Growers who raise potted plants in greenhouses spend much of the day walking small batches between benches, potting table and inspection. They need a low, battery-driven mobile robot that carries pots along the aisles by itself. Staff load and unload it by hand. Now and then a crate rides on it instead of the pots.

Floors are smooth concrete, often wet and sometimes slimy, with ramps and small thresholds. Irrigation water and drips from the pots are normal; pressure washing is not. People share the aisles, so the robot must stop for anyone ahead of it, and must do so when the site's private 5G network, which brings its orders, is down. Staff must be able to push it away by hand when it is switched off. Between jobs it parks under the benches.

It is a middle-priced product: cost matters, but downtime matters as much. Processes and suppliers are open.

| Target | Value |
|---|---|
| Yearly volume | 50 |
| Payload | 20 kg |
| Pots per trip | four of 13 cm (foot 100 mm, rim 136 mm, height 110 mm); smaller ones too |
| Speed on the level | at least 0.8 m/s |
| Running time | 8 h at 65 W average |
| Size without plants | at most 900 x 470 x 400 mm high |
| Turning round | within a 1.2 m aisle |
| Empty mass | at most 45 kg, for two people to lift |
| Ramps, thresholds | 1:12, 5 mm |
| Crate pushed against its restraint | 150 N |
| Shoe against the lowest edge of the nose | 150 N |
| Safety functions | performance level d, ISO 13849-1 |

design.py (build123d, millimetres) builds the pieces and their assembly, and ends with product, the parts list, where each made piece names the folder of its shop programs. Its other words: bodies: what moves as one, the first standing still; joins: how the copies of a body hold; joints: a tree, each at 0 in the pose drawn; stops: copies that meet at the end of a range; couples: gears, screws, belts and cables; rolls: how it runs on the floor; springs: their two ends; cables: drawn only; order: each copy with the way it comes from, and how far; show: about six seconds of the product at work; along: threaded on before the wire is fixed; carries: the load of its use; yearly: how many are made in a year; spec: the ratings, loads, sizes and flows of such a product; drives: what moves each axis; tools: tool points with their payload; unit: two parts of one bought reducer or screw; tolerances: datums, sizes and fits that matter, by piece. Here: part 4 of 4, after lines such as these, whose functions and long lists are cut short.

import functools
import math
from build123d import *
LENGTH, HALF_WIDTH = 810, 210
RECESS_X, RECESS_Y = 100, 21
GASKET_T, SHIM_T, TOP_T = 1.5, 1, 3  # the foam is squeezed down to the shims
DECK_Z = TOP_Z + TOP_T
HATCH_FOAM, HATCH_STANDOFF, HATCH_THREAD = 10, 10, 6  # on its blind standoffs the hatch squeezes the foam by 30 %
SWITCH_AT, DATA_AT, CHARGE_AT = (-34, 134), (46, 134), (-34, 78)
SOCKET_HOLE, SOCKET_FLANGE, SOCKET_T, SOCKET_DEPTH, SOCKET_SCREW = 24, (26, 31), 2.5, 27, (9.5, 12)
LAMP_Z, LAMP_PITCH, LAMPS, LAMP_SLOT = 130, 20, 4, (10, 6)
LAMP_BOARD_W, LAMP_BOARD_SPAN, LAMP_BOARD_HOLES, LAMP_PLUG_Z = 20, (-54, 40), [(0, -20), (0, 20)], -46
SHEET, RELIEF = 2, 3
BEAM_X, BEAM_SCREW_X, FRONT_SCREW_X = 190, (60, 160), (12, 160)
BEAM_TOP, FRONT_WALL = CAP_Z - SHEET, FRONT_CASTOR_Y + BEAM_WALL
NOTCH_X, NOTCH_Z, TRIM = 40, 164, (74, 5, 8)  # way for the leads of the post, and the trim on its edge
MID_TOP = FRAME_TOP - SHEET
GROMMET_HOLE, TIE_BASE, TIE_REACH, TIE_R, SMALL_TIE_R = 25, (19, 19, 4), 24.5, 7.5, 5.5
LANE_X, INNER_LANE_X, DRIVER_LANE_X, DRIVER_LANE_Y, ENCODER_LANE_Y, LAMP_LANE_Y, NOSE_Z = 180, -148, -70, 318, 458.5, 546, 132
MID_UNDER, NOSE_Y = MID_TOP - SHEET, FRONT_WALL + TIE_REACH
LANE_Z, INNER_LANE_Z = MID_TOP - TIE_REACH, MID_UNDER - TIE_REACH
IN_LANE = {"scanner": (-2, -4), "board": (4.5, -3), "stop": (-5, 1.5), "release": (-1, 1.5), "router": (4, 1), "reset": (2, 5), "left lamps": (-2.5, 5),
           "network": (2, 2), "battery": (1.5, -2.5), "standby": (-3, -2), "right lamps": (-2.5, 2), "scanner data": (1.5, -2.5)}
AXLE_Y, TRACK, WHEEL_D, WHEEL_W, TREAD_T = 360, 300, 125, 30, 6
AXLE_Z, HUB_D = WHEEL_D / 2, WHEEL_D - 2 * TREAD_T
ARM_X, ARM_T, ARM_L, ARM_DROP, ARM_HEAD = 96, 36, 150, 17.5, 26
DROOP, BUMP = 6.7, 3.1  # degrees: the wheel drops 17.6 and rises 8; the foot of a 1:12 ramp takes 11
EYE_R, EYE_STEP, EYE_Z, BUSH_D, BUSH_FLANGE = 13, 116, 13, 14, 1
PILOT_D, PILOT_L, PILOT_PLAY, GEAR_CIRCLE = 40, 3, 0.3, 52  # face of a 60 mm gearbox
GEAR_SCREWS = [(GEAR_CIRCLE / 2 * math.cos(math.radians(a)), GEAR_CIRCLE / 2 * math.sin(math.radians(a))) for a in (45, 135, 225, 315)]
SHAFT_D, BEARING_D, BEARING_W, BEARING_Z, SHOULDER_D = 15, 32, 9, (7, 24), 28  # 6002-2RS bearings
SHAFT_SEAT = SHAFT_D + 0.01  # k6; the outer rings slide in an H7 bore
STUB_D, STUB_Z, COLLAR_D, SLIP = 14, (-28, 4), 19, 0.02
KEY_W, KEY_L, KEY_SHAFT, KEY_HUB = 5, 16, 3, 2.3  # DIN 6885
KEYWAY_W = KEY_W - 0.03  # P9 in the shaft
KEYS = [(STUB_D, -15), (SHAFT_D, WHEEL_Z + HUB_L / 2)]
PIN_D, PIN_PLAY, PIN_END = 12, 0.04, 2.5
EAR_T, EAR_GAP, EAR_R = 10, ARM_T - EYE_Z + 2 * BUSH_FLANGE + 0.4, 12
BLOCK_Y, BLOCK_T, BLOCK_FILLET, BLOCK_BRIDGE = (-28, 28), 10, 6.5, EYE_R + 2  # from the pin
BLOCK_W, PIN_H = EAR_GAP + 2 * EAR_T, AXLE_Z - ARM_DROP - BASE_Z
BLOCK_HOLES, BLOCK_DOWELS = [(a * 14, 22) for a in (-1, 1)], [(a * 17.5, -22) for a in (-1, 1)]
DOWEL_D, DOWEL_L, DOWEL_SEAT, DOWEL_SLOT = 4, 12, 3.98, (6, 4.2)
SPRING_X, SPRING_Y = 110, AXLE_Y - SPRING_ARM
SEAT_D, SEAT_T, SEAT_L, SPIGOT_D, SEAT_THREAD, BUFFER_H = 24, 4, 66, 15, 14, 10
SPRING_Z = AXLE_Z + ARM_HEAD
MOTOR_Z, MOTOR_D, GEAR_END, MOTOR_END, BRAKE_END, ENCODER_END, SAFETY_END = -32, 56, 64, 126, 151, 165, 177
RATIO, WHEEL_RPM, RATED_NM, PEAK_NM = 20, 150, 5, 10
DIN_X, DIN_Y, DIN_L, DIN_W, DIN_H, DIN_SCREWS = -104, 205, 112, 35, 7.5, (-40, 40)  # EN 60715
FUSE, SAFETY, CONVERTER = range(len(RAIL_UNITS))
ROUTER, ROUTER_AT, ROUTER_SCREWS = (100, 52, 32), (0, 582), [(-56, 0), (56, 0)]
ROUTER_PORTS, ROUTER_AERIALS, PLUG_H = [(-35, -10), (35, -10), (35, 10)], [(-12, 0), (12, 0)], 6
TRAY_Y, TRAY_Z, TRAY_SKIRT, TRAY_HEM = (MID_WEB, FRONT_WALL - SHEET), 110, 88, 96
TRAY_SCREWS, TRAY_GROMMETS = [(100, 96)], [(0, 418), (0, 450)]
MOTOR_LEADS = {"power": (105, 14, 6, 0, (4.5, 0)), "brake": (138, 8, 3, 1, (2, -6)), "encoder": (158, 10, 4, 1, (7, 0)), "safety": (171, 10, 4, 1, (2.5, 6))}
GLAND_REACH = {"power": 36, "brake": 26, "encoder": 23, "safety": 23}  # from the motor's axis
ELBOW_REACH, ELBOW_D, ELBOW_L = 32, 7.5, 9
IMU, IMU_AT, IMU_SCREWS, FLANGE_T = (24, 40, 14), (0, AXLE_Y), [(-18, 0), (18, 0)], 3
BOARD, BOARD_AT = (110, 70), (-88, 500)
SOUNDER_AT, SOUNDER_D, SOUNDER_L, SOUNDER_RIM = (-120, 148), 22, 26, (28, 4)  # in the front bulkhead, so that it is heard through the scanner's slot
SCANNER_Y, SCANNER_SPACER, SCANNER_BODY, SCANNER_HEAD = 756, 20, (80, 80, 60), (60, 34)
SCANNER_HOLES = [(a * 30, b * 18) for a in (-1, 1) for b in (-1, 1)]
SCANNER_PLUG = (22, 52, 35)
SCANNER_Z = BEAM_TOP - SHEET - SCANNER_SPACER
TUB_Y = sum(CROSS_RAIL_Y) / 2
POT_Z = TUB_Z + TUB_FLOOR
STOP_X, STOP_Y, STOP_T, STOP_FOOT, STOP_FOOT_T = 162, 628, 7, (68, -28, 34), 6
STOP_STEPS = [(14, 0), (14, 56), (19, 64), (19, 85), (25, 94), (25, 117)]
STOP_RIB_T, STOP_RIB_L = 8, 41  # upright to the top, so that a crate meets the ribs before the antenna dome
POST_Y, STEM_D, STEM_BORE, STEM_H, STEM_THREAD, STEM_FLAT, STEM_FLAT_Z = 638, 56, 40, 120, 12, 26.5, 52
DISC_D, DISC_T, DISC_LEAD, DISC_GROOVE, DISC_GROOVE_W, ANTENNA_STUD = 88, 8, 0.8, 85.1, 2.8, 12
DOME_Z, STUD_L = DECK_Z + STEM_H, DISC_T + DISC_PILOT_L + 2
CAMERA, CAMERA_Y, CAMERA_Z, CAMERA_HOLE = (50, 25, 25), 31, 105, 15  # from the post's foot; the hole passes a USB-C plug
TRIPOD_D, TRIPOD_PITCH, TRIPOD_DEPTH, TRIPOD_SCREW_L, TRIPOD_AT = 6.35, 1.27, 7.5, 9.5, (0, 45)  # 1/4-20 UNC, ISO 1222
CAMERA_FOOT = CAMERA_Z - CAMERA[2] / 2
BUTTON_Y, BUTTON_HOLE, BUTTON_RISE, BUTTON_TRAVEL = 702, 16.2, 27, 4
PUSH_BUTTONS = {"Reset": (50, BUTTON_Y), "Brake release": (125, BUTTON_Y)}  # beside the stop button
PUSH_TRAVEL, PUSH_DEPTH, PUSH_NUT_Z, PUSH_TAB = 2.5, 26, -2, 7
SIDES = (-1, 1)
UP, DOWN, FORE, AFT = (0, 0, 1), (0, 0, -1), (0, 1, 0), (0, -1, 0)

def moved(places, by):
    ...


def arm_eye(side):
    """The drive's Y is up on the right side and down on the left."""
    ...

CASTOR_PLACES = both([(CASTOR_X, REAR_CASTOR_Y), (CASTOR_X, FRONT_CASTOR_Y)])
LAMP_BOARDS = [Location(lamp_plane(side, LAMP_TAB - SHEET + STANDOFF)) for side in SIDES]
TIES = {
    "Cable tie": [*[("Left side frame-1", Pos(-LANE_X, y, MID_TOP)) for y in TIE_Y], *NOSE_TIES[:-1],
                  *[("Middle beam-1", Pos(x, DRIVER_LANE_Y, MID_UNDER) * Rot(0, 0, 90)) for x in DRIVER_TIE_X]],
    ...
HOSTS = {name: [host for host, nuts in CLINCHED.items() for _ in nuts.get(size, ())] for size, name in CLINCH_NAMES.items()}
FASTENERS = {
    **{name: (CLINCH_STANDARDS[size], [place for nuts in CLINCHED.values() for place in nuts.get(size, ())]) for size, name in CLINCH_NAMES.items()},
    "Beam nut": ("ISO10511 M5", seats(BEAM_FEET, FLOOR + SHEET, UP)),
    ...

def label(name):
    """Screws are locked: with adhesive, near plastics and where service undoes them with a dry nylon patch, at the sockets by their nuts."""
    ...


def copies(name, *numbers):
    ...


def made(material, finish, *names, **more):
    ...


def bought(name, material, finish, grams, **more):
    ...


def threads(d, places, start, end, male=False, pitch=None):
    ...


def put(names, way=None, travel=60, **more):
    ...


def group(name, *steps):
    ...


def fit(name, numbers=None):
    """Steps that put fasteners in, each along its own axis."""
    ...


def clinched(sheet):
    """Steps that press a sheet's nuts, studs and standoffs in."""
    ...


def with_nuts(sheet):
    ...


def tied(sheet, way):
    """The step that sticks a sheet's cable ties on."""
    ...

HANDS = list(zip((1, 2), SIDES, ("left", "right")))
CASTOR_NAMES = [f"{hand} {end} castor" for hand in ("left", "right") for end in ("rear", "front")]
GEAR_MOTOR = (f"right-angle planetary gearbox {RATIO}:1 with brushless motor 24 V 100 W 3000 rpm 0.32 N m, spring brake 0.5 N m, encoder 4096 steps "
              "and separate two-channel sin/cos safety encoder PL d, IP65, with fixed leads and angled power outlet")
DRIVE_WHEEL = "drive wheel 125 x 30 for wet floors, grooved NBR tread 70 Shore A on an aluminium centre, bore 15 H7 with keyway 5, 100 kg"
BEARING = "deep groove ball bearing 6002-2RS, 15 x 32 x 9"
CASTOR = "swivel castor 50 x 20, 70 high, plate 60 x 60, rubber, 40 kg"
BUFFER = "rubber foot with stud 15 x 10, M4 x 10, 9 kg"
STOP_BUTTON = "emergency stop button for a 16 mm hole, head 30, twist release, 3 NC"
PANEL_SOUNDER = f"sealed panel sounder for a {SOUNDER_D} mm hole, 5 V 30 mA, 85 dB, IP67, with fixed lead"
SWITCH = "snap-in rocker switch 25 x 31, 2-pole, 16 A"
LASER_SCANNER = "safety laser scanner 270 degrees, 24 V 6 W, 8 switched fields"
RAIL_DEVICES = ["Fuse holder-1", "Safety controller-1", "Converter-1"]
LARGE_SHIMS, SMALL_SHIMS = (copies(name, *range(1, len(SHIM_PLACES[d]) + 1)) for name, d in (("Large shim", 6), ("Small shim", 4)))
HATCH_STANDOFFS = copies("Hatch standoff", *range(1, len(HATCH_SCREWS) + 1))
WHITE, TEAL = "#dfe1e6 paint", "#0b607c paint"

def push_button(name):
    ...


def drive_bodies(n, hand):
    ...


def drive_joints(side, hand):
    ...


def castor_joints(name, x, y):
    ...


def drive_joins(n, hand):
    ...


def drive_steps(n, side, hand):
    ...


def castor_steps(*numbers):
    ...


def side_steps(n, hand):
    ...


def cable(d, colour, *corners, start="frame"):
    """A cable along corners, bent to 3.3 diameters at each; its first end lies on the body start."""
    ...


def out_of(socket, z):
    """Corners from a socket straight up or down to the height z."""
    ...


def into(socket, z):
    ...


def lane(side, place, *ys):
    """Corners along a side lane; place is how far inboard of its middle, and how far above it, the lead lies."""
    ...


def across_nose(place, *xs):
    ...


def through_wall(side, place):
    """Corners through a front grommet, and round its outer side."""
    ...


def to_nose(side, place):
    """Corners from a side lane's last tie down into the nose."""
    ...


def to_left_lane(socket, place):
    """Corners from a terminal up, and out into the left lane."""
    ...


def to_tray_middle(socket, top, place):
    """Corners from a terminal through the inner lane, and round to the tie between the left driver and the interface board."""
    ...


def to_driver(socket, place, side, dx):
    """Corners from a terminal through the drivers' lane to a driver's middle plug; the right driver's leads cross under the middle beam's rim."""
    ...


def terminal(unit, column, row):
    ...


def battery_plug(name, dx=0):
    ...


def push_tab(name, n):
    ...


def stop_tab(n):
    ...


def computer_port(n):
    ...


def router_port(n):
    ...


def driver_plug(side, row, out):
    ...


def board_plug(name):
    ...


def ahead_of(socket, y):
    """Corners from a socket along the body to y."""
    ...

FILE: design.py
def motor_cable(side, hand, name, top, *corners):
    """From the gear motor's gland, in a slack bow up through the tray to the height top, and on along corners."""
    along, _, d, grommet, place = MOTOR_LEADS[name]
    y, (x, way_y) = AXLE_Y + along, moved(TRAY_GROMMETS, place)[grommet]
    if name == "power":
        outlet = ahead_of((side * (ARM_X + MOTOR_Z - ELBOW_REACH), y - ELBOW_L, AXLE_Z), y - ELBOW_L - 3 * d)
    else:
        outlet = (side * (ARM_X + MOTOR_Z - GLAND_REACH[name]), y, AXLE_Z), (side * x, y, AXLE_Z)
    return cable(d, {"power": "orange", "safety": "yellow"}.get(name, "grey"), *outlet, (side * x, way_y, TRAY_Z - 22), (side * x, way_y, top), *corners, start=f"{hand} arm")


def side_cables(n, side, hand):
    lamp, inward, gap = tuple(LAMP_BOARDS[n - 1] * Pos(0, LAMP_PLUG_Z, 0))[0], Vector(-side, 1, 0) * 5, side * (BEAM_X + 8)
    aerial, place, low = (*moved(ROUTER_AERIALS, ROUTER_AT)[n - 1], TRAY_Z + ROUTER[2] + PLUG_H), IN_LANE[f"{hand} lamps"], TRAY_Z + TIE_REACH
    if side < 0:
        to_board = [*lane(side, place, 180, 495), (-LANE_X, 518, 160), *into(board_plug("left lamps"), 150)]
    else:
        to_board = [*lane(side, place, LAMP_LANE_Y), (130, LAMP_LANE_Y, low), (-30, LAMP_LANE_Y, low), *into(board_plug("right lamps"), low)]
    return [
        motor_cable(side, hand, "power", 166, *into(driver_plug(side, 1, -10), 166)),
        motor_cable(side, hand, "encoder", 173, *into(driver_plug(side, 1, 14), 173)),
        motor_cable(side, hand, "safety", low + 2.5 * side, *to_tray_middle(terminal(SAFETY, 1, 5 - n), INNER_LANE_Z + 2.5 * side, (2.5, 2.5 * side))[::-1]),
        motor_cable(side, hand, "brake", 146, (2 * side, 466 + 2.5 * side, 146), *into(board_plug(f"{hand} brake"), 146)),
        cable(2.5, "grey", lamp, lamp + inward, (gap, 26, lamp.Z), (gap, 50, lamp.Z), (gap, 85, 152), *lane(side, IN_LANE["right lamps"], 130, 160), *to_board),
        cable(2.8, "black", *out_of((side * 3.5, POST_Y, DOME_Z + DISC_T - STUD_L), DOME_Z - 14), (side * 4.5, POST_Y - 3, DOME_Z - 40), (side * 4.5, POST_Y - 3, 158), *into(aerial, 158)),
    ]


SWITCH_TAB = (SWITCH_AT[0] + 5.5, RECESS_Y + 26, SWITCH_AT[1])
SCANNER_PLUGS = [(side * SCANNER_PLUG[0], SCANNER_Y - SCANNER_PLUG[1], SCANNER_Z - SCANNER_PLUG[2]) for side in SIDES]
CHARGE_BACK, POWER_PLUG, FUSED = (CHARGE_AT[0], RECESS_Y + SOCKET_DEPTH, CHARGE_AT[1]), battery_plug("power"), terminal(FUSE, 2, 0)


def to_button(socket, name, tab, z):
    """A lead of the stop circuit, along the left lane and across the nose to its tab."""
    place = IN_LANE[name]
    return [*to_left_lane(socket, place), *to_nose(-1, place), *across_nose(place, tab[0]), *into(tab, z)]


CABLES = [
    # drive rail: battery to the fuses, a fuse to each driver
    cable(8, "red", *ahead_of(POWER_PLUG, 92), (FUSED[0], 92, POWER_PLUG[2]), *into(FUSED, POWER_PLUG[2])),
    cable(6, "red", *to_driver(terminal(FUSE, 2, 1), (-3, 3), -1, -6)),
    cable(6, "red", *to_driver(terminal(FUSE, 2, 2), (-3, -3.2), 1, -6)),
    # charging socket to the battery, and its plug contact to the safety controller
    cable(6, "red", *ahead_of(CHARGE_BACK, 70), *ahead_of(battery_plug("charge"), 98)[::-1]),
    cable(3, "yellow", *ahead_of((CHARGE_BACK[0] - 7, *CHARGE_BACK[1:]), 60), (-60, 72, 128), (terminal(SAFETY, 3, 1)[0], 104, 128), *into(terminal(SAFETY, 3, 1), 128)),
    # the battery's signal plug: main switch, CAN to the computer
    cable(4, "blue", *ahead_of(SWITCH_TAB, 70), *ahead_of(battery_plug("signal", -8), 102)[::-1]),
    cable(4, "violet", *ahead_of(battery_plug("signal"), 100), *lane(1, IN_LANE["battery"], 100, computer_port(9)[1]), (140, computer_port(9)[1], 165), *into(computer_port(9), 165)),
    # brake release: from the battery's standby outlet through the button's first pole (common to NO) and the stop button's third contact to the board
    cable(3, "blue", *ahead_of(battery_plug("signal", 8), 110), (LANE_X + 3, 110, 136), *lane(1, IN_LANE["standby"], 135), *to_nose(1, IN_LANE["standby"]),
          *across_nose(IN_LANE["standby"], push_tab("Brake release", 1)[0]), *into(push_tab("Brake release", 1), 130)),
    cable(3, "blue", *out_of(push_tab("Brake release", 0), 134), *across_nose(IN_LANE["stop"], push_tab("Brake release", 0)[0], stop_tab(2)[0]), *into(stop_tab(2), 134)),
    cable(3, "blue", *out_of(stop_tab(5), 128), *across_nose(IN_LANE["board"], stop_tab(5)[0]), *to_nose(-1, IN_LANE["board"])[::-1], *lane(-1, IN_LANE["board"], LAMP_LANE_Y - 4),
          (board_plug("release")[0], LAMP_LANE_Y - 4, 142), *into(board_plug("release"), 140)),
    # control rail
    cable(4, "blue", *out_of(terminal(FUSE, 3, 0), 114), *into(terminal(SAFETY, 3, 0), 114)),
    cable(3, "blue", *out_of(terminal(SAFETY, 3, 4), 110), *into(terminal(CONVERTER, 3, 1), 110)),
    # stop circuit: board with the brakes' feed, scanner, stop button, reset, brake release, both drivers
    cable(4, "blue", *to_left_lane(terminal(SAFETY, 0, 4), IN_LANE["board"]), *lane(-1, IN_LANE["board"], BOARD_AT[1]), *into(board_plug("supply"), 146)),
    cable(6, "yellow", *to_left_lane(terminal(SAFETY, 0, 0), IN_LANE["scanner"]), *to_nose(-1, IN_LANE["scanner"]), *across_nose(IN_LANE["scanner"], -85), *ahead_of(SCANNER_PLUGS[0], NOSE_Y - IN_LANE["scanner"][0])[::-1]),
    cable(4, "yellow", *to_button(terminal(SAFETY, 0, 1), "stop", stop_tab(3), 133)),
    cable(3, "yellow", *to_button(terminal(SAFETY, 0, 3), "reset", push_tab("Reset", 0), 138)),
    cable(3, "yellow", *to_button(terminal(SAFETY, 0, 2), "release", push_tab("Brake release", 5), 134)),
    cable(5, "yellow", *to_driver(terminal(SAFETY, 3, 2), (3, 3), -1, 7)),
    cable(5, "yellow", *to_driver(terminal(SAFETY, 3, 3), (3, -3), 1, 7)),
    # sounder
    cable(2.5, "grey", *out_of(board_plug("sounder"), 159), (SOUNDER_AT[0], 580, 159), *ahead_of((SOUNDER_AT[0], FRONT_WALL - SOUNDER_L, SOUNDER_AT[1]), 598)[::-1]),
    # 12 V rail
    cable(4, "black", *to_tray_middle(terminal(CONVERTER, 1, 0), 135, (-2.5, -2.5)), (-60, 461, 132), (-10, 461, 158), (15, 461, 165), *into(computer_port(1), 165)),
    cable(3, "black", *to_left_lane(terminal(CONVERTER, 0, 0), IN_LANE["router"]), *lane(-1, IN_LANE["router"], router_port(0)[1] + 2), *into(router_port(0), 152)),
    # data
    cable(4, "green", *to_tray_middle(terminal(SAFETY, 1, 2), 161, (-2.5, 2.5)), (-64, 461, 137), (-20, 463, 165), *into(computer_port(0), 165)),
    cable(5, "green", *ahead_of((DATA_AT[0], RECESS_Y + SOCKET_DEPTH, DATA_AT[1]), 85), *lane(1, IN_LANE["network"], 85, computer_port(4)[1] - 16), (145, computer_port(4)[1], 168), *into(computer_port(4), 168)),
    cable(5, "green", *out_of(computer_port(7), 170), *into(router_port(1), 164)),
    cable(5, "green", *ahead_of(SCANNER_PLUGS[1], NOSE_Y - IN_LANE["scanner data"][0]), *across_nose(IN_LANE["scanner data"], 72), *through_wall(1, IN_LANE["scanner data"])[::-1], (70, router_port(2)[1], 158),
          *into(router_port(2), 158)),
    cable(4, "black", *out_of(computer_port(6), 166), (0, 590, 166), (0, POST_Y - 4, 162), *ahead_of((0, POST_Y + CAMERA_Y - 2, DECK_Z + CAMERA_Z), POST_Y - 4)[::-1]),
    cable(3, "black", *out_of(computer_port(2), 163), (60, 456, 163), (60, 428, 156), (30, 418, 153), *into((*IMU_AT, TRAY_Z + IMU[2]), 150)),
    cable(4, "violet", *out_of(computer_port(5), 165), *into(board_plug("bus"), 165)),
    cable(4, "violet", *out_of(computer_port(3), 165), (computer_port(3)[0], 430, 165), *into(driver_plug(1, 0, 19), 160)),
    cable(4, "violet", *out_of(driver_plug(1, 0, -19), 160), *into(driver_plug(-1, 0, -19), 160)),
    *[lead for hand in HANDS for lead in side_cables(*hand)],
]

product = {
    "name": "Greenhouse plant transport mobile robot",
    "yearly": 50,
    "pieces": {
        **made("aluminium 5052-H32", "aluminium", "Base plate", "Left side frame", "Right side frame", "Electronics tray", "Battery shelf", "Battery cover",
               "Scanner bracket", "Camera bracket", "Deck plate", "Front deck plate", "Hatch", "Rail cap", "Spring cap", "Drive plate"),
        **made("galvanised steel DX51D", "zinc steel", "Rear beam", "Front beam", "Middle beam"),
        **made("aluminium 5052-H32", WHITE, "Left side cover", "Right side cover", "Front cover", "Front cap", "Top plate"),
        **made("aluminium 5052-H32", TEAL, "Left corner wall", "Right corner wall", "Left corner cap", "Right corner cap", "Rear panel"),
        **made("aluminium 6063-T6", "aluminium", "Side rail", "End rail", "Front rail", "Cross rail"),
        **made("aluminium 6061-T6", "aluminium", "Left swing arm", "Right swing arm", "Pivot block", "Spring seat", "Antenna base", "Tongue pillar", "Battery post"),
        **made("aluminium 6061-T6", "black paint", "Post stem"),
        **made("stainless steel 303", "stainless steel", "Wheel shaft", "Pivot pin", "Bearing spacer"),
        **made("stainless steel 304", "stainless steel", "Guard", "Guard lug", "Spring"),
        **made("stainless steel 304", "black paint", "Guard bar"),
        **made("PA12", "dark grey plastic", "Left wheel housing", "Right wheel housing", "Castor box"),
        **made("ABS", "black plastic", "Edge strip", "Tray", "Tray key"),
        **made("acrylic", "#15171c plastic", "Tray lid", "Pot collar"),
        **made("PA12", "#8f9bab paint", "Load stop"),
        **made("PA12", "white paint", "Antenna dome"),
        **made("foam", "black foam", "Top gasket", "Hatch gasket", "Battery pad", "Castor box gasket"),
        **made("FR4", "green", "Interface board", "Lamp board"),
        "Castor plate": bought(CASTOR, "zinc steel", "zinc steel", 86),
        "Castor fork": bought(CASTOR, "zinc steel", "zinc steel", 93),
        "Castor wheel": bought(CASTOR, "rubber", "grey", 33),
        "Gearbox case": bought(GEAR_MOTOR, "aluminium", "aluminium", 520, threads=threads(5, GEAR_SCREWS, 0, -11)),
        "Gearbox output": bought(GEAR_MOTOR, "steel", "steel", 280),
        "Gearbox lip seal": bought(GEAR_MOTOR, "rubber NBR", "black rubber", 4),
        "Gearbox input": bought(GEAR_MOTOR, "steel", "steel", 260),
        "Motor stator": bought(GEAR_MOTOR, "steel", "black paint", 600),
        "Motor rotor": bought(GEAR_MOTOR, "steel", "steel", 220),
        "Motor brake": bought(GEAR_MOTOR, "steel", "zinc steel", 210),
        "Brake disc": bought(GEAR_MOTOR, "steel", "blackened steel", 20),
        "Motor encoder": bought(GEAR_MOTOR, "pa6", "black plastic", 35),
        "Safety encoder": bought(GEAR_MOTOR, "aluminium", "yellow paint", 45),
        "Wheel hub": bought(DRIVE_WHEEL, "aluminium", "aluminium", 550),
        "Tread": bought(DRIVE_WHEEL, "rubber NBR", "#3a3a3c rubber", 70),
        "Wheel bearing outer": bought(BEARING, "bearing steel", "steel", 21),
        "Wheel bearing inner": bought(BEARING, "bearing steel", "steel", 10),
        **{name: {"bought": f"ISO2338 {DOWEL_D}x{DOWEL_L}"} for name in ("Pivot block dowel", "Drive plate dowel")},
        "Pivot bush": bought("flanged plain bush 12 x 14 x 9, flange 20, plastic", "filled pa6 with solid lubricant", "dark grey plastic", 0.8),
        "Pin circlip": bought("shaft circlip DIN 471 12 x 1, groove 11.5 x 1.1", "spring steel", "blackened spring steel", 0.5),
        "Shaft circlip": bought("shaft circlip DIN 471 15 x 1, groove 14.3 x 1.1", "spring steel", "blackened spring steel", 0.7),
        "Bore circlip": bought("bore circlip DIN 472 32 x 1.2, groove 33.7 x 1.3", "spring steel", "blackened spring steel", 2.3),
        "Key": bought("parallel key DIN6885 A 5 x 5 x 16, steel C45", "steel C45", "bright steel", 2.9),
        "Wheel washer": bought("large or penny washer M6, 25 x 1.5, zinc steel", "mild steel", "zinc steel", 5.4),
        "Buffer stud": bought(BUFFER, "zinc steel", "zinc steel", 2.4, threads=threads(4, [(0, 0)], 0, 10, True)),
        "Buffer": bought(BUFFER, "rubber", "black rubber", 1.5),
        "Battery": bought("LiFePO4 battery pack 25.6 V 25 Ah with protection board, thermistor, CAN gauge, remote switch with precharge, 2 A standby outlet and switched charging port", "abs", "#2c5f9e plastic", 5800),
        "Mounting rail": bought(f"DIN rail 35 x 7.5, {DIN_L} long", "zinc steel", "zinc steel", 38),
        "End clamp": bought("end clamp with clip for DIN rail, 5 wide", "pa66", "light grey plastic", 5),
        "Fuse holder": bought("three-way fuse holder with return bar and clip for DIN rail, blade fuses 15 A, 15 A and 5 A", "pa6", "light grey plastic", 85),
        "Safety controller": bought("programmable safety controller PL e 24 V (18 to 32) with two sin/cos encoder inputs, two counter inputs, Ethernet and clip for DIN rail", "pa6", "yellow plastic", 290),
        "Converter": bought("DC-DC converter 24 V to 12 V 5 A with clip for DIN rail", "pa6", "dark grey plastic", 150),
        "Computer": bought("fanless computer 12 V 18 W", "aluminium", "dark grey paint", 700),
        "Router": bought("5G router 12 V 6 W", "aluminium", "dark grey paint", 240),
        "Motor driver": bought("brushless motor driver 24 V 10 A, 20 A peak, CAN, two-channel safe torque off, encoder output", "aluminium", "black paint", 220),
        "Inertial unit": bought("six-axis inertial sensor 5 V, USB", "aluminium", "orange paint", 30),
        "Laser scanner": bought(LASER_SCANNER, "aluminium", "yellow paint", 620, threads=threads(5, SCANNER_HOLES, 0, 10)),
        "Scanner window": bought(LASER_SCANNER, "pc", "black plastic", 110),
        "Scanner spacer": bought("aluminium round spacer M5 x 20, plain, outside 10", "aluminium", "aluminium", 3),
        "Depth camera": bought("compact depth camera 5 V 2 W with fixed USB-C lead", "aluminium", "aluminium", 50, threads=threads(TRIPOD_D, [TRIPOD_AT], CAMERA_FOOT, CAMERA_FOOT + TRIPOD_DEPTH, False, TRIPOD_PITCH)),
        label("Camera screw"): bought("button head screw 1/4-20 UNC x 3/8", "stainless steel", "stainless steel", 3.5, threads=threads(TRIPOD_D, [(0, 0)], 0, -TRIPOD_SCREW_L, True, TRIPOD_PITCH)),
        "Antenna": bought("5G stud antenna M12", "abs", "black plastic", 45, threads=threads(ANTENNA_STUD, [(0, 0)], 0, -STUD_L, True)),
        "Dome seal": {"bought": "ORING 84x2"},
        "Grommet": bought("rubber grommet for a 25 mm hole, 25 x 19, 2 mm panel", "rubber", "black rubber", 3, flexible=True),
        "Motor lead grommet": bought("slit rubber grommet for a 25 mm hole and two 6 mm leads, 2 mm panel", "rubber", "black rubber", 4, flexible=True),
        "Signal lead grommet": bought("slit rubber grommet for a 25 mm hole and six thin leads, 2 mm panel", "rubber", "black rubber", 4, flexible=True),
        "Left nose grommet": bought("slit rubber grommet for a 25 mm hole and five leads, 2 mm panel", "rubber", "black rubber", 4, flexible=True),
        "Right nose grommet": bought("slit rubber grommet for a 25 mm hole and two leads, 2 mm panel", "rubber", "black rubber", 4, flexible=True),
        "Snap bushing": bought("nylon snap bushing for a 20 mm hole, bore 17, 3 mm panel", "pa66", "black plastic", 1.1, flexible=True),
        "Cable bush": bought("slit rubber bush for a 15 mm hole and a 4 mm lead", "rubber", "black rubber", 2),
        "Large shim": bought("shim ring 8 x 14 x 1, steel, DIN 988", "steel strip, cold rolled", "steel", 0.8),
        "Small shim": bought("shim ring 6 x 12 x 1, steel, DIN 988", "steel strip, cold rolled", "steel", 0.7),
        "Cable tie": bought("cable tie 140 x 3.6 on a self-adhesive stand-off base 19 x 19", "pa66", "black plastic", 2.5),
        "Small cable tie": bought("cable tie 100 x 3.6 on a self-adhesive stand-off base 19 x 19", "pa66", "black plastic", 2.5),
        "Edge trim": bought(f"self-adhesive edge trim, U section for 2 mm sheet, {TRIM[0]} long", "rubber EPDM", "black rubber", 2.5),
        "Hatch standoff": bought(f"blind self-clinching standoff M4 x {HATCH_STANDOFF}, closed end", "stainless steel", "stainless steel", 2.5,
                                 threads=threads(4, [(0, 0)], HATCH_STANDOFF, HATCH_STANDOFF - HATCH_THREAD)),
        "Sounder": bought(PANEL_SOUNDER, "pa6", "black plastic", 12, threads=threads(SOUNDER_D, [(0, 0)], 0, -12, True, 1)),
        "Sounder nut": bought(PANEL_SOUNDER, "pa6", "black plastic", 1.5, threads=threads(SOUNDER_D, [(0, 0)], -SHEET - SOUNDER_RIM[1], -SHEET, False, 1)),
        "Antistatic strap": bought("antistatic strap of conductive rubber, 20 x 2", "rubber", "black rubber", 5),
        "Corner lamp": {"bought": "LED 5", "finish": "#d9c9b8 plastic"},
        "Emergency stop body": bought(STOP_BUTTON, "pa6", "black plastic", 5, threads=threads(16, [(0, 0)], -9.5, -0.5, True, 1)),
        "Emergency stop head": bought(STOP_BUTTON, "pa6", "red plastic", 6),
        "Emergency stop nut": bought(STOP_BUTTON, "pa6", "grey plastic", 1.5, threads=threads(16, [(0, 0)], -TOP_T - 4, -TOP_T, False, 1)),
        "Emergency stop contacts": bought(STOP_BUTTON, "pa6", "grey plastic", 5),
        **push_button("Reset"), **push_button("Brake release"),
        "Main switch housing": bought(SWITCH, "pa66", "black plastic", 11),
        "Main switch rocker": bought(SWITCH, "pa66", "black plastic", 3.6),
        "Network socket": bought("RJ45 feed-through socket, D-size flange", "pa66", "black plastic", 20),
        "Charging socket": bought("three-pole female charging socket 16 A with plug contact, D-size flange", "pa66", "black plastic", 22),
        "Socket flap": bought("rubber sealing flap for a D-size socket", "rubber", "#2a2c2e rubber", 5),
        "Slot nut": bought("slide-in T-slot nut M6 for slot 8", "mild steel", "zinc steel", 3.2, threads=threads(6, [(0, 0)], 1.6, -4.2)),
        "Large pot": bought("potted pepper plant, 13 cm pot", "pp", "black plastic", 35, prop=True),
        "Large pot soil": bought("potted pepper plant, 13 cm pot", "soil", "#3d2f25 paint", 520, prop=True),
        "Pepper plant": bought("potted pepper plant, 13 cm pot", "plant", "#3f7d22 paint", 50, prop=True),
        "Small pot": bought("potted seedling, 8 cm pot", "pp", "black plastic", 10, prop=True),
        "Small pot soil": bought("potted seedling, 8 cm pot", "soil", "#6b5a48 paint", 130, prop=True),
        "Seedling": bought("potted seedling, 8 cm pot", "plant", "#5f9a2e paint", 8, prop=True),
        **{label(name): {"bought": standard, **({"finish": "stainless steel"} if standard.startswith("ISO") else {})} for name, (standard, _) in FASTENERS.items()},
    },

    "bodies": {
        "frame": ["Base plate-1"],
        **{body: names for n, _, hand in HANDS for body, names in drive_bodies(n, hand).items()},
        **{f"{name} fork": [f"Castor fork-{n}"] for n, name in enumerate(CASTOR_NAMES, 1)},
        **{name: [f"Castor wheel-{n}"] for n, name in enumerate(CASTOR_NAMES, 1)},
        "stop button": ["Emergency stop head-1"],
        **{name.lower(): [f"{name} button head-1"] for name in PUSH_BUTTONS},
        "rocker": ["Main switch rocker-1"],
    },
    "joins": [
        *[[f"{name}-{n}", host, "press"] for name, hosts in HOSTS.items() for n, host in enumerate(hosts, 1)],
        *[[copy, "Top plate-1", "press"] for copy in HATCH_STANDOFFS],
        *drive_joins(1, "left"), *drive_joins(2, "right"),
        # TIG stitches inside the covers, fillets at both ends of the guard's bar and along its lugs
        ["Left corner cap-1", "Left corner wall-1", "weld"], ["Right corner cap-1", "Right corner wall-1", "weld"], ["Front cap-1", "Front cover-1", "weld"],
        *[[copy, "Guard-1", "weld"] for copy in ("Guard bar-1", "Guard lug-1", "Guard lug-2")],
        *[[device, "Mounting rail-1", "snap"] for device in RAIL_DEVICES + copies("End clamp", 1, 2)],
        *[[grommet, "Middle beam-1", "snap"] for grommet in copies("Grommet", 1, 2, 3, 4)],
        *[[f"{hand} nose grommet-1", "Front beam-1", "snap"] for hand in ("Left", "Right")],
        *[[f"{name} lead grommet-1", "Electronics tray-1", "snap"] for name in ("Motor", "Signal")],
        *[[f"Corner lamp-{n + 1}", f"Lamp board-{n // LAMPS + 1}", "solder"] for n in range(2 * LAMPS)],
        *[[f"{name}-{n}", host, "glue"] for name, ties in TIES.items() for n, (host, _) in enumerate(ties, 1)], ["Edge trim-1", "Front beam-1", "glue"],
        *[join for n in (1, 2) for join in ([f"Castor box-{n}", "Rear beam-1", "glue"], [f"Castor box gasket-{n}", f"Castor box-{n}", "glue"])],
        *[[insert, "Antenna dome-1", "press"] for insert in copies("Dome insert", 1, 2, 3)],  # melted in
        *[[collar, "Tray lid-1", "glue"] for collar in copies("Pot collar", 1, 2, 3, 4)],
        *[[copy, "Tray-1", "rests"] for copy in copies("Pot collar", 1, 2, 3, 4) + ["Large pot-1", "Large pot-2", "Small pot-1"]],
        *[[key, "Tray-1", "glue"] for key in copies("Tray key", 1, 2)], ["Tray-1", "Deck plate-1", "rests"], ["Deck plate-1", "Top plate-1", "rests"],
        ["Front deck plate-1", "Top plate-1", "rests"],
        *[[pad, "Battery cover-1", "glue"] for pad in copies("Battery pad", 1, 2)],
        *[[copy, "Top plate-1", "glue"] for copy in ("Top gasket-1", *LARGE_SHIMS, *SMALL_SHIMS)],
        ["Hatch gasket-1", "Hatch-1", "glue"],
        ["Main switch housing-1", "Rear panel-1", "snap"], ["Snap bushing-1", "Top plate-1", "snap"], ["Cable bush-1", "Post stem-1", "press"],
    ],
    "joints": [
        *[joint for _, side, hand in HANDS for joint in drive_joints(side, hand)],
        *[joint for name, at in zip(CASTOR_NAMES, CASTOR_PLACES) for joint in castor_joints(name, *at)],
        # the button latches when pressed and is twisted to release
        {"name": "stop button", "type": "slide", "on": "frame", "moves": "stop button", "at": [0, BUTTON_Y, DECK_Z + BUTTON_RISE], "axis": [0, 0, -1], "range": [0, BUTTON_TRAVEL]},
        *[{"name": name.lower(), "type": "slide", "on": "frame", "moves": name.lower(), "at": [*at, DECK_Z + 2], "axis": [0, 0, -1], "range": [0, PUSH_TRAVEL]} for name, at in PUSH_BUTTONS.items()],
        {"name": "main switch", "type": "hinge", "on": "frame", "moves": "rocker", "at": [SWITCH_AT[0], RECESS_Y - 1.1, SWITCH_AT[1]], "axis": [-1, 0, 0], "range": [0, 16]},
    ],
    "stops": [stop for n, _, hand in HANDS for stop in ({"joint": f"{hand} suspension", "at": -DROOP, "between": [f"Buffer-{2 * n - 1}", f"Drive plate-{n}"]},
                                                         {"joint": f"{hand} suspension", "at": BUMP, "between": [f"Buffer-{2 * n}", f"Spring seat-{n}"]})],
    "couples": [{"follows": f"{hand} rotor", "drive": f"{hand} wheel", "ratio": RATIO, "between": [f"Gearbox input-{n}", f"Gearbox output-{n}"], "unit": True} for n, _, hand in HANDS],
    "drives": [{"joint": f"{hand} wheel", "by": [f"Motor stator-{n}", f"Motor rotor-{n}"], "rated": RATED_NM, "peak": PEAK_NM, "speed": 6 * WHEEL_RPM, "brake": True} for n, _, hand in HANDS],
    "springs": [{"copy": f"Spring-{n}", "from": ["frame", [side * SPRING_X, SPRING_Y, MID_TOP - SEAT_T]], "to": [f"{hand} arm", [side * SPRING_X, SPRING_Y, SPRING_Z]]} for n, side, hand in HANDS],
    "rolls": {"along": [0, 1, 0], "wheels": [*[[f"{hand} wheel", f"Tread-{n}"] for n, _, hand in HANDS], *[[name, f"Castor wheel-{n}"] for n, name in enumerate(CASTOR_NAMES, 1)]]},
    "tools": [{"on": "Tray-1", "at": [0, TUB_Y, POT_Z], "payload_kg": 20}],
    "carries": [{"on": ["Deck plate-1"], "newtons": 200}],
    # Battery, 25.6 V: the main switch works its remote switch, which precharges the drivers and, when off, leaves both rails dead. It reports its charge over CAN.
    # Drive rail, 25.6 V, 22 A at most: 4 mm2 pair to the fuse holder, then a 15 A fuse and a 2.5 mm2 pair for each driver (5.5 A rated, limited to 11 A at peak torque).
    #   No stop switches this rail, so drivers, CAN and encoders stay alive.
    # Control rail, 25.6 V, 3 A: from the 5 A fuse, in 0.75 mm2, to the safety controller, and from its terminals to converter, scanner, safety encoders and interface board.
    # 12 V, 5 A: from the converter to computer (1.5 A) and router (0.5 A).
    # 5 V: on the interface board for its controller and, at J9, the sounder; from the computer's USB for camera and inertial unit; from each driver for its motor's encoder.
    # Charging, 29.2 V, 10 A: from the rear socket to the battery's charging port, which is dead until the charger's pilot on the third pole wakes it.
    # Motors: orange 3 x 1.5 mm2 to their drivers. Motor encoders: grey leads to the same drivers. These leads are fixed at the motor, and plug in under the hatch.
    # Safety encoders: yellow leads straight to the safety controller, which feeds them and checks sine against cosine.
    #   It compares each with its driver's encoder output, and stops the vehicle if the two differ by 0.05 m/s.
    # Brakes, 0.27 A each: grey leads to J2 and J3 of the interface board, fed by an output of the safety controller. Corner lamps: J4 and J5.
    # Safety controller, yellow leads. In: stop button (two NC), reset, brake release (NC), the charging socket's plug contact (NC), scanner (two outputs), both safety encoders,
    #   both drivers' encoder outputs. Out: quick stop and both channels of safe torque off to each driver, the brakes' feed, the scanner's field.
    #   Any stop: the motors brake at 1.5 m/s2; at standstill, or after 0.7 s, their torque is cut and the brakes close.
    #   Loaded (60 kg) and from full speed, that takes 0.32 m: on the level at a friction of 0.3, and down a 1:12 ramp at the 0.5 of the grooved tread on wet concrete.
    #   Down a slimy ramp (0.3) the wheels skid for 0.7 m, and for 1.2 m with the load that they have at its foot.
    #   The fields are sized for that worst case, with 0.15 s to react and 0.15 m to spare: 1.5 m at full speed, 0.55 m at 0.5 m/s, which is the speed limit on ramps.
    #   From the start of a stop the field is held for 2.5 s, whatever the encoders on skidding wheels say.
    #   After the stop button, the brake release or the charging plug it waits for the reset button; after the scanner, for a clear field. It tells the computer which it was.
    #   It picks the field by speed and direction, down to none ahead when backing away; backing and turning on the spot are held to 0.3 m/s, with lamps and sounder on.
    # Brake release, 0.55 A: from the battery's standby outlet through the hold-to-run button's first pole (NO) and the stop button's third NC contact to J8.
    #   Its second pole (NC) is the safety controller's, and carries none of the standby supply.
    #   It works with the main switch off, but the brakes close as soon as the button is let go or the stop button is struck.
    #   The battery switches the rails off at 5 % and keeps the rest, two hours, for this outlet.
    # Data: CAN from the computer through both drivers and to the battery, RS-485 to J6 (violet); Ethernet to rear socket, safety controller, router and scanner (green); two coaxial leads to the antenna.
    # Before the top plate is lifted, the post's leads are unplugged through the hatch, and the buttons' sealed plugs from below, in the nose.
    "cables": CABLES,
    "order": [
        *drive_steps(*HANDS[0]), *drive_steps(*HANDS[1]), *side_steps(1, "left"), *side_steps(2, "right"),
        group("guard", put("Guard-1"), put("Guard bar-1", UP, 30), put(copies("Guard lug", 1, 2), UP, 30)),
        group("front cover", put("Front cover-1"), put("Front cap-1", UP, 10), *clinched("Front cap-1")),
        group("rear beam", *with_nuts("Rear beam-1"), put(copies("Battery post", 1, 2), UP, 10), *fit("Battery post screw"),
              put(copies("Castor box", 1, 2), DOWN, 45), put(copies("Castor box gasket", 1, 2), DOWN, 40), *castor_steps(1, 3)),
        group("front beam", *with_nuts("Front beam-1"), put(["Left nose grommet-1", "Right nose grommet-1"], FORE, 10), tied("Front beam-1", FORE), put("Edge trim-1", UP, 15),
              put("Sounder-1", FORE, 30), put("Sounder nut-1", AFT, 30), *castor_steps(2, 4)),
        group("middle beam", *with_nuts("Middle beam-1"), put(copies("Grommet", 1, 2, 3, 4), FORE, 60), tied("Middle beam-1", DOWN)),
        *[group(f"{hand} spring seat", put(f"Spring seat-{n}"), put(f"Spring cap-{n}", UP, 10), *fit("Spring seat screw", [n])) for n, _, hand in HANDS],
        # the wheel housings are bedded in silicone sealant, and a bead of it runs round the tray
        group("electronics", *with_nuts("Electronics tray-1"), put(["Left wheel housing-1", "Right wheel housing-1"], UP, 10), *fit("Wheel housing screw"),
              tied("Electronics tray-1", UP), put(["Motor driver-1", "Motor driver-2", "Inertial unit-1", "Computer-1", "Router-1"], UP, 20), *fit("Device screw"),
              put("Interface board-1", UP, 20), *fit("Board screw")),
        group("battery shelf", *with_nuts("Battery shelf-1")),
        group("battery cover", put("Battery cover-1"), put(copies("Battery pad", 1, 2), DOWN, 10)),
        group("scanner", *with_nuts("Scanner bracket-1"), *fit("Scanner screw"), put(copies("Scanner spacer", 1, 2, 3, 4), DOWN, 35), put(["Laser scanner-1", "Scanner window-1"], DOWN, 20)),
        group("rear panel", *with_nuts("Rear panel-1"), put(["Main switch housing-1", "Main switch rocker-1"], AFT, 35), put("Socket flap-1", AFT, 10), put("Network socket-1", AFT, 35),
              put("Charging socket-1", AFT, 35), *fit("Socket screw"), *fit("Socket nut")),
        group("dome", put("Antenna dome-1"), *fit("Dome insert")),
        group("post", put("Post stem-1"), put("Antenna base-1", UP, 10), *fit("Antenna base screw"), put("Antenna-1", UP, 15), put("Dome seal-1", UP, 60), put("@dome", UP), *fit("Dome screw"),
              put("Cable bush-1", FORE, 15), put("Camera bracket-1", FORE, 30), *fit("Camera bracket screw"), put("Depth camera-1", FORE, 30), put(copies(label("Camera screw"), 1), DOWN, 13)),
        group("hatch", put("Hatch-1"), put("Hatch gasket-1", DOWN, 15)),
        # post and load stops are bedded in silicone sealant, which closes their screw holes
        group("top", *with_nuts("Top plate-1"), put(HATCH_STANDOFFS, DOWN, 13), put(copies("Load stop", 1, 2), UP, 10), *fit("Load stop screw"),
              put(["Emergency stop body-1", "Emergency stop head-1"], UP, 40), put("Emergency stop nut-1", DOWN, 40), put("Emergency stop contacts-1", DOWN, 10),
              *[step for name in PUSH_BUTTONS for step in (put([f"{name} button body-1", f"{name} button head-1"], UP, 40), put(f"{name} button nut-1", DOWN, 40))],
              put("Snap bushing-1", UP, 12), put("@post", UP, 10), *fit("Post screw"), put("Top gasket-1", DOWN, 10), put(LARGE_SHIMS + SMALL_SHIMS, DOWN, 5)),
        group("tray", put("Tray-1"), put(copies("Tray key", 1, 2), DOWN, 10)),
        group("pot holder", put("Tray lid-1"), put(copies("Pot collar", 1, 2, 3, 4), DOWN, 10)),
        # the bare base plate is dressed from below, then set upright on trestles
        *with_nuts("Base plate-1"),
        put("@guard", UP, 30), *fit("Guard screw"), *fit("Guard lug screw"), put("Antistatic strap-1", DOWN, 10), *fit("Antistatic strap screw"),
        put(copies("Tongue pillar", 1, 2), UP, 10), *fit("Pillar foot screw"),
        # the beams drop onto their studs; the tray slides forward under the front beam's rim
        put(["@rear beam", "@front beam"], UP, 180), *fit("Beam nut"), *fit("Pillar head screw"),
        {"put": ["@electronics"], "path": [[0, -56, 0], [0, 0, 150]]},
        put("@middle beam", UP, 150), *fit("Middle beam nut"), put("@battery shelf", UP, 150), *fit("Battery shelf screw"), *fit("Electronics tray screw"),
        put("Mounting rail-1", UP, 150), *fit("Mounting rail screw"), *[put(device, UP, 150) for device in RAIL_DEVICES], put(copies("End clamp", 1, 2), UP, 150),
        put("@left side frame", (-1, 0, 0), 70), put("@right side frame", (1, 0, 0), 70), *fit("Side frame screw"), *fit("Middle tie screw"),
        put("@scanner", FORE, 110), *fit("Scanner bracket screw"),
        # the harness is laid and plugged before the covers go on
        put("Left side cover-1", (-1, 0, 0), 50), put("Right side cover-1", (1, 0, 0), 50), put("Edge strip-1", (-1, 0, 0), 10), put("Edge strip-2", (1, 0, 0), 10), *fit("Strip screw"),
        put("@left corner", (-1, -1, 0), 160), put("@right corner", (1, -1, 0), 160), put("@rear panel", AFT, 70), *fit("Rear cover screw"),
        put("@front cover", FORE, 80), put("@top", UP), *fit("Top plate screw"), *fit("Nose screw"),
        put(copies("Side rail", 1, 2), UP, 40), put(["End rail-1", "Front rail-1"], UP, 40),
        put(copies("Slot nut", 1, 3), AFT, 30), put(copies("Slot nut", 2, 4), FORE, 138), *fit("Rail screw"),
        put(copies("Rail cap", 1, 3), AFT, 10), put(copies("Rail cap", 2, 4), UP, 40), *fit("Rail cap screw"),
        # What follows goes in from below or through the hatch, and comes out the same way for service.
        # each drive rises through its well onto its dowels, and its leads are passed up through the tray
        put("@left drive", DOWN, 130), put("@right drive", DOWN, 130), *fit("Drive plate screw"), put(["Motor lead grommet-1", "Signal lead grommet-1"], UP, 80),
        # with the wheels hanging, each cap stands 42 proud on its free spring, and its screws draw it down
        put(copies("Spring", 1, 2), UP, 130), put(["@left spring seat", "@right spring seat"], UP, 110), *fit("Spring cap screw"),
        put("Battery-1", UP, 170), put("@battery cover", UP, 50), *fit("Battery cover screw"),
        put("@hatch", UP, 40), *fit("Hatch screw"), put(["Deck plate-1", "Front deck plate-1"], UP, 40),
        # for service the front cross rail is unscrewed and lifted off; its nuts stay in the side rails
        put(copies("Cross rail", 1, 2), UP, 10), *fit("Cross rail screw"),
        put("@tray", UP, 40), put("@pot holder", UP, 50),
        *[put([f"Large pot-{n}", f"Large pot soil-{n}", f"Pepper plant-{n}"], UP, 50) for n in (1, 2)], put(["Small pot-1", "Small pot soil-1", "Seedling-1"], UP, 50),
    ],
    "show": [
        {"light": True, "seconds": 0.5},
        {"move": {"roll": -400}, "seconds": 1.5},
        {"move": {"roll": -320, **{f"{name} swivel": 180 for name in CASTOR_NAMES}}, "seconds": 0.8},
        {"move": {"roll": -100, "left suspension": BUMP - 0.5, "right suspension": BUMP - 0.5}, "seconds": 0.7},
        {"move": {"roll": 120, "left suspension": 0, "right suspension": 0}, "seconds": 0.7},
        {"move": {"roll": 500}, "seconds": 1.4},
        {"move": {"stop button": BUTTON_TRAVEL}, "seconds": 0.4},
    ],
    "tolerances": {
        **{f"{hand.title()} swing arm": {
            "general": "ISO 2768-mK", "datums": [[ARM_HEAD + 10, 0, 0], [PILOT_D / 2, 0, PILOT_L / 2]],
            "features": [{"at": [PILOT_D / 2, 0, PILOT_L / 2], "size": "H7"}, {"at": [BEARING_D / 2, 0, ARM_T / 2], "size": "H7", "position": 0.03, "ra": 0.8},
                         {"at": [ARM_L + BUSH_D / 2, arm_eye(side)[1], (EYE_Z + ARM_T) / 2], "size": "H7", "position": 0.05}]} for _, side, hand in HANDS},
        # bearing seats 15 k6; gearbox stub and hub seat slip into H7 bores; keyways 5 P9, checked with a slip gauge
        "Wheel shaft": {"general": "ISO 2768-mK",
                        "features": [{"at": [SHAFT_SEAT / 2, 0, ARM_T / 2], "size": [-0.009, 0.002], "ra": 0.8}, *[{"at": [0, -(d - SLIP) / 2, z], "size": "js6"} for d, z in KEYS],
                                     *[{"at": [side * KEYWAY_W / 2, d / 2 - KEY_SHAFT + 1, z], "place": 0.012} for d, z in KEYS for side in SIDES]]},
        "Pivot pin": {"general": "ISO 2768-mK", "features": [{"at": [(PIN_D - PIN_PLAY) / 2, 0, 0], "size": "js7", "ra": 0.8}]},
        "Pivot block": {"general": "ISO 2768-mK", "features": [{"at": [(EAR_GAP + EAR_T) / 2, PIN_D / 2, PIN_H], "size": "H7"},
                                                               *[{"at": [x + DOWEL_SEAT / 2, y, BLOCK_T / 2], "size": "JS7"} for x, y in BLOCK_DOWELS]]},
    },
    "spec": {"grams": 35000, "size": [LENGTH, 2 * HALF_WIDTH, None], "volts": 25.6, "watts": 65, "run_hours": 8,
             # a crate pushed against a load stop; half of the loaded vehicle on one drive wheel
             "loads": [{"on": "Load stop-1", "newtons": 150, "way": [0, 1, 0], "at": [-STOP_X, STOP_Y - STOP_RIB_L, DECK_Z + STOP_STEPS[-1][1] - 10]},
                       {"on": "Spring seat-1", "newtons": 200, "way": [0, 0, 1], "at": [-SPRING_X, SPRING_Y, MID_TOP - SEAT_L]}]},
}
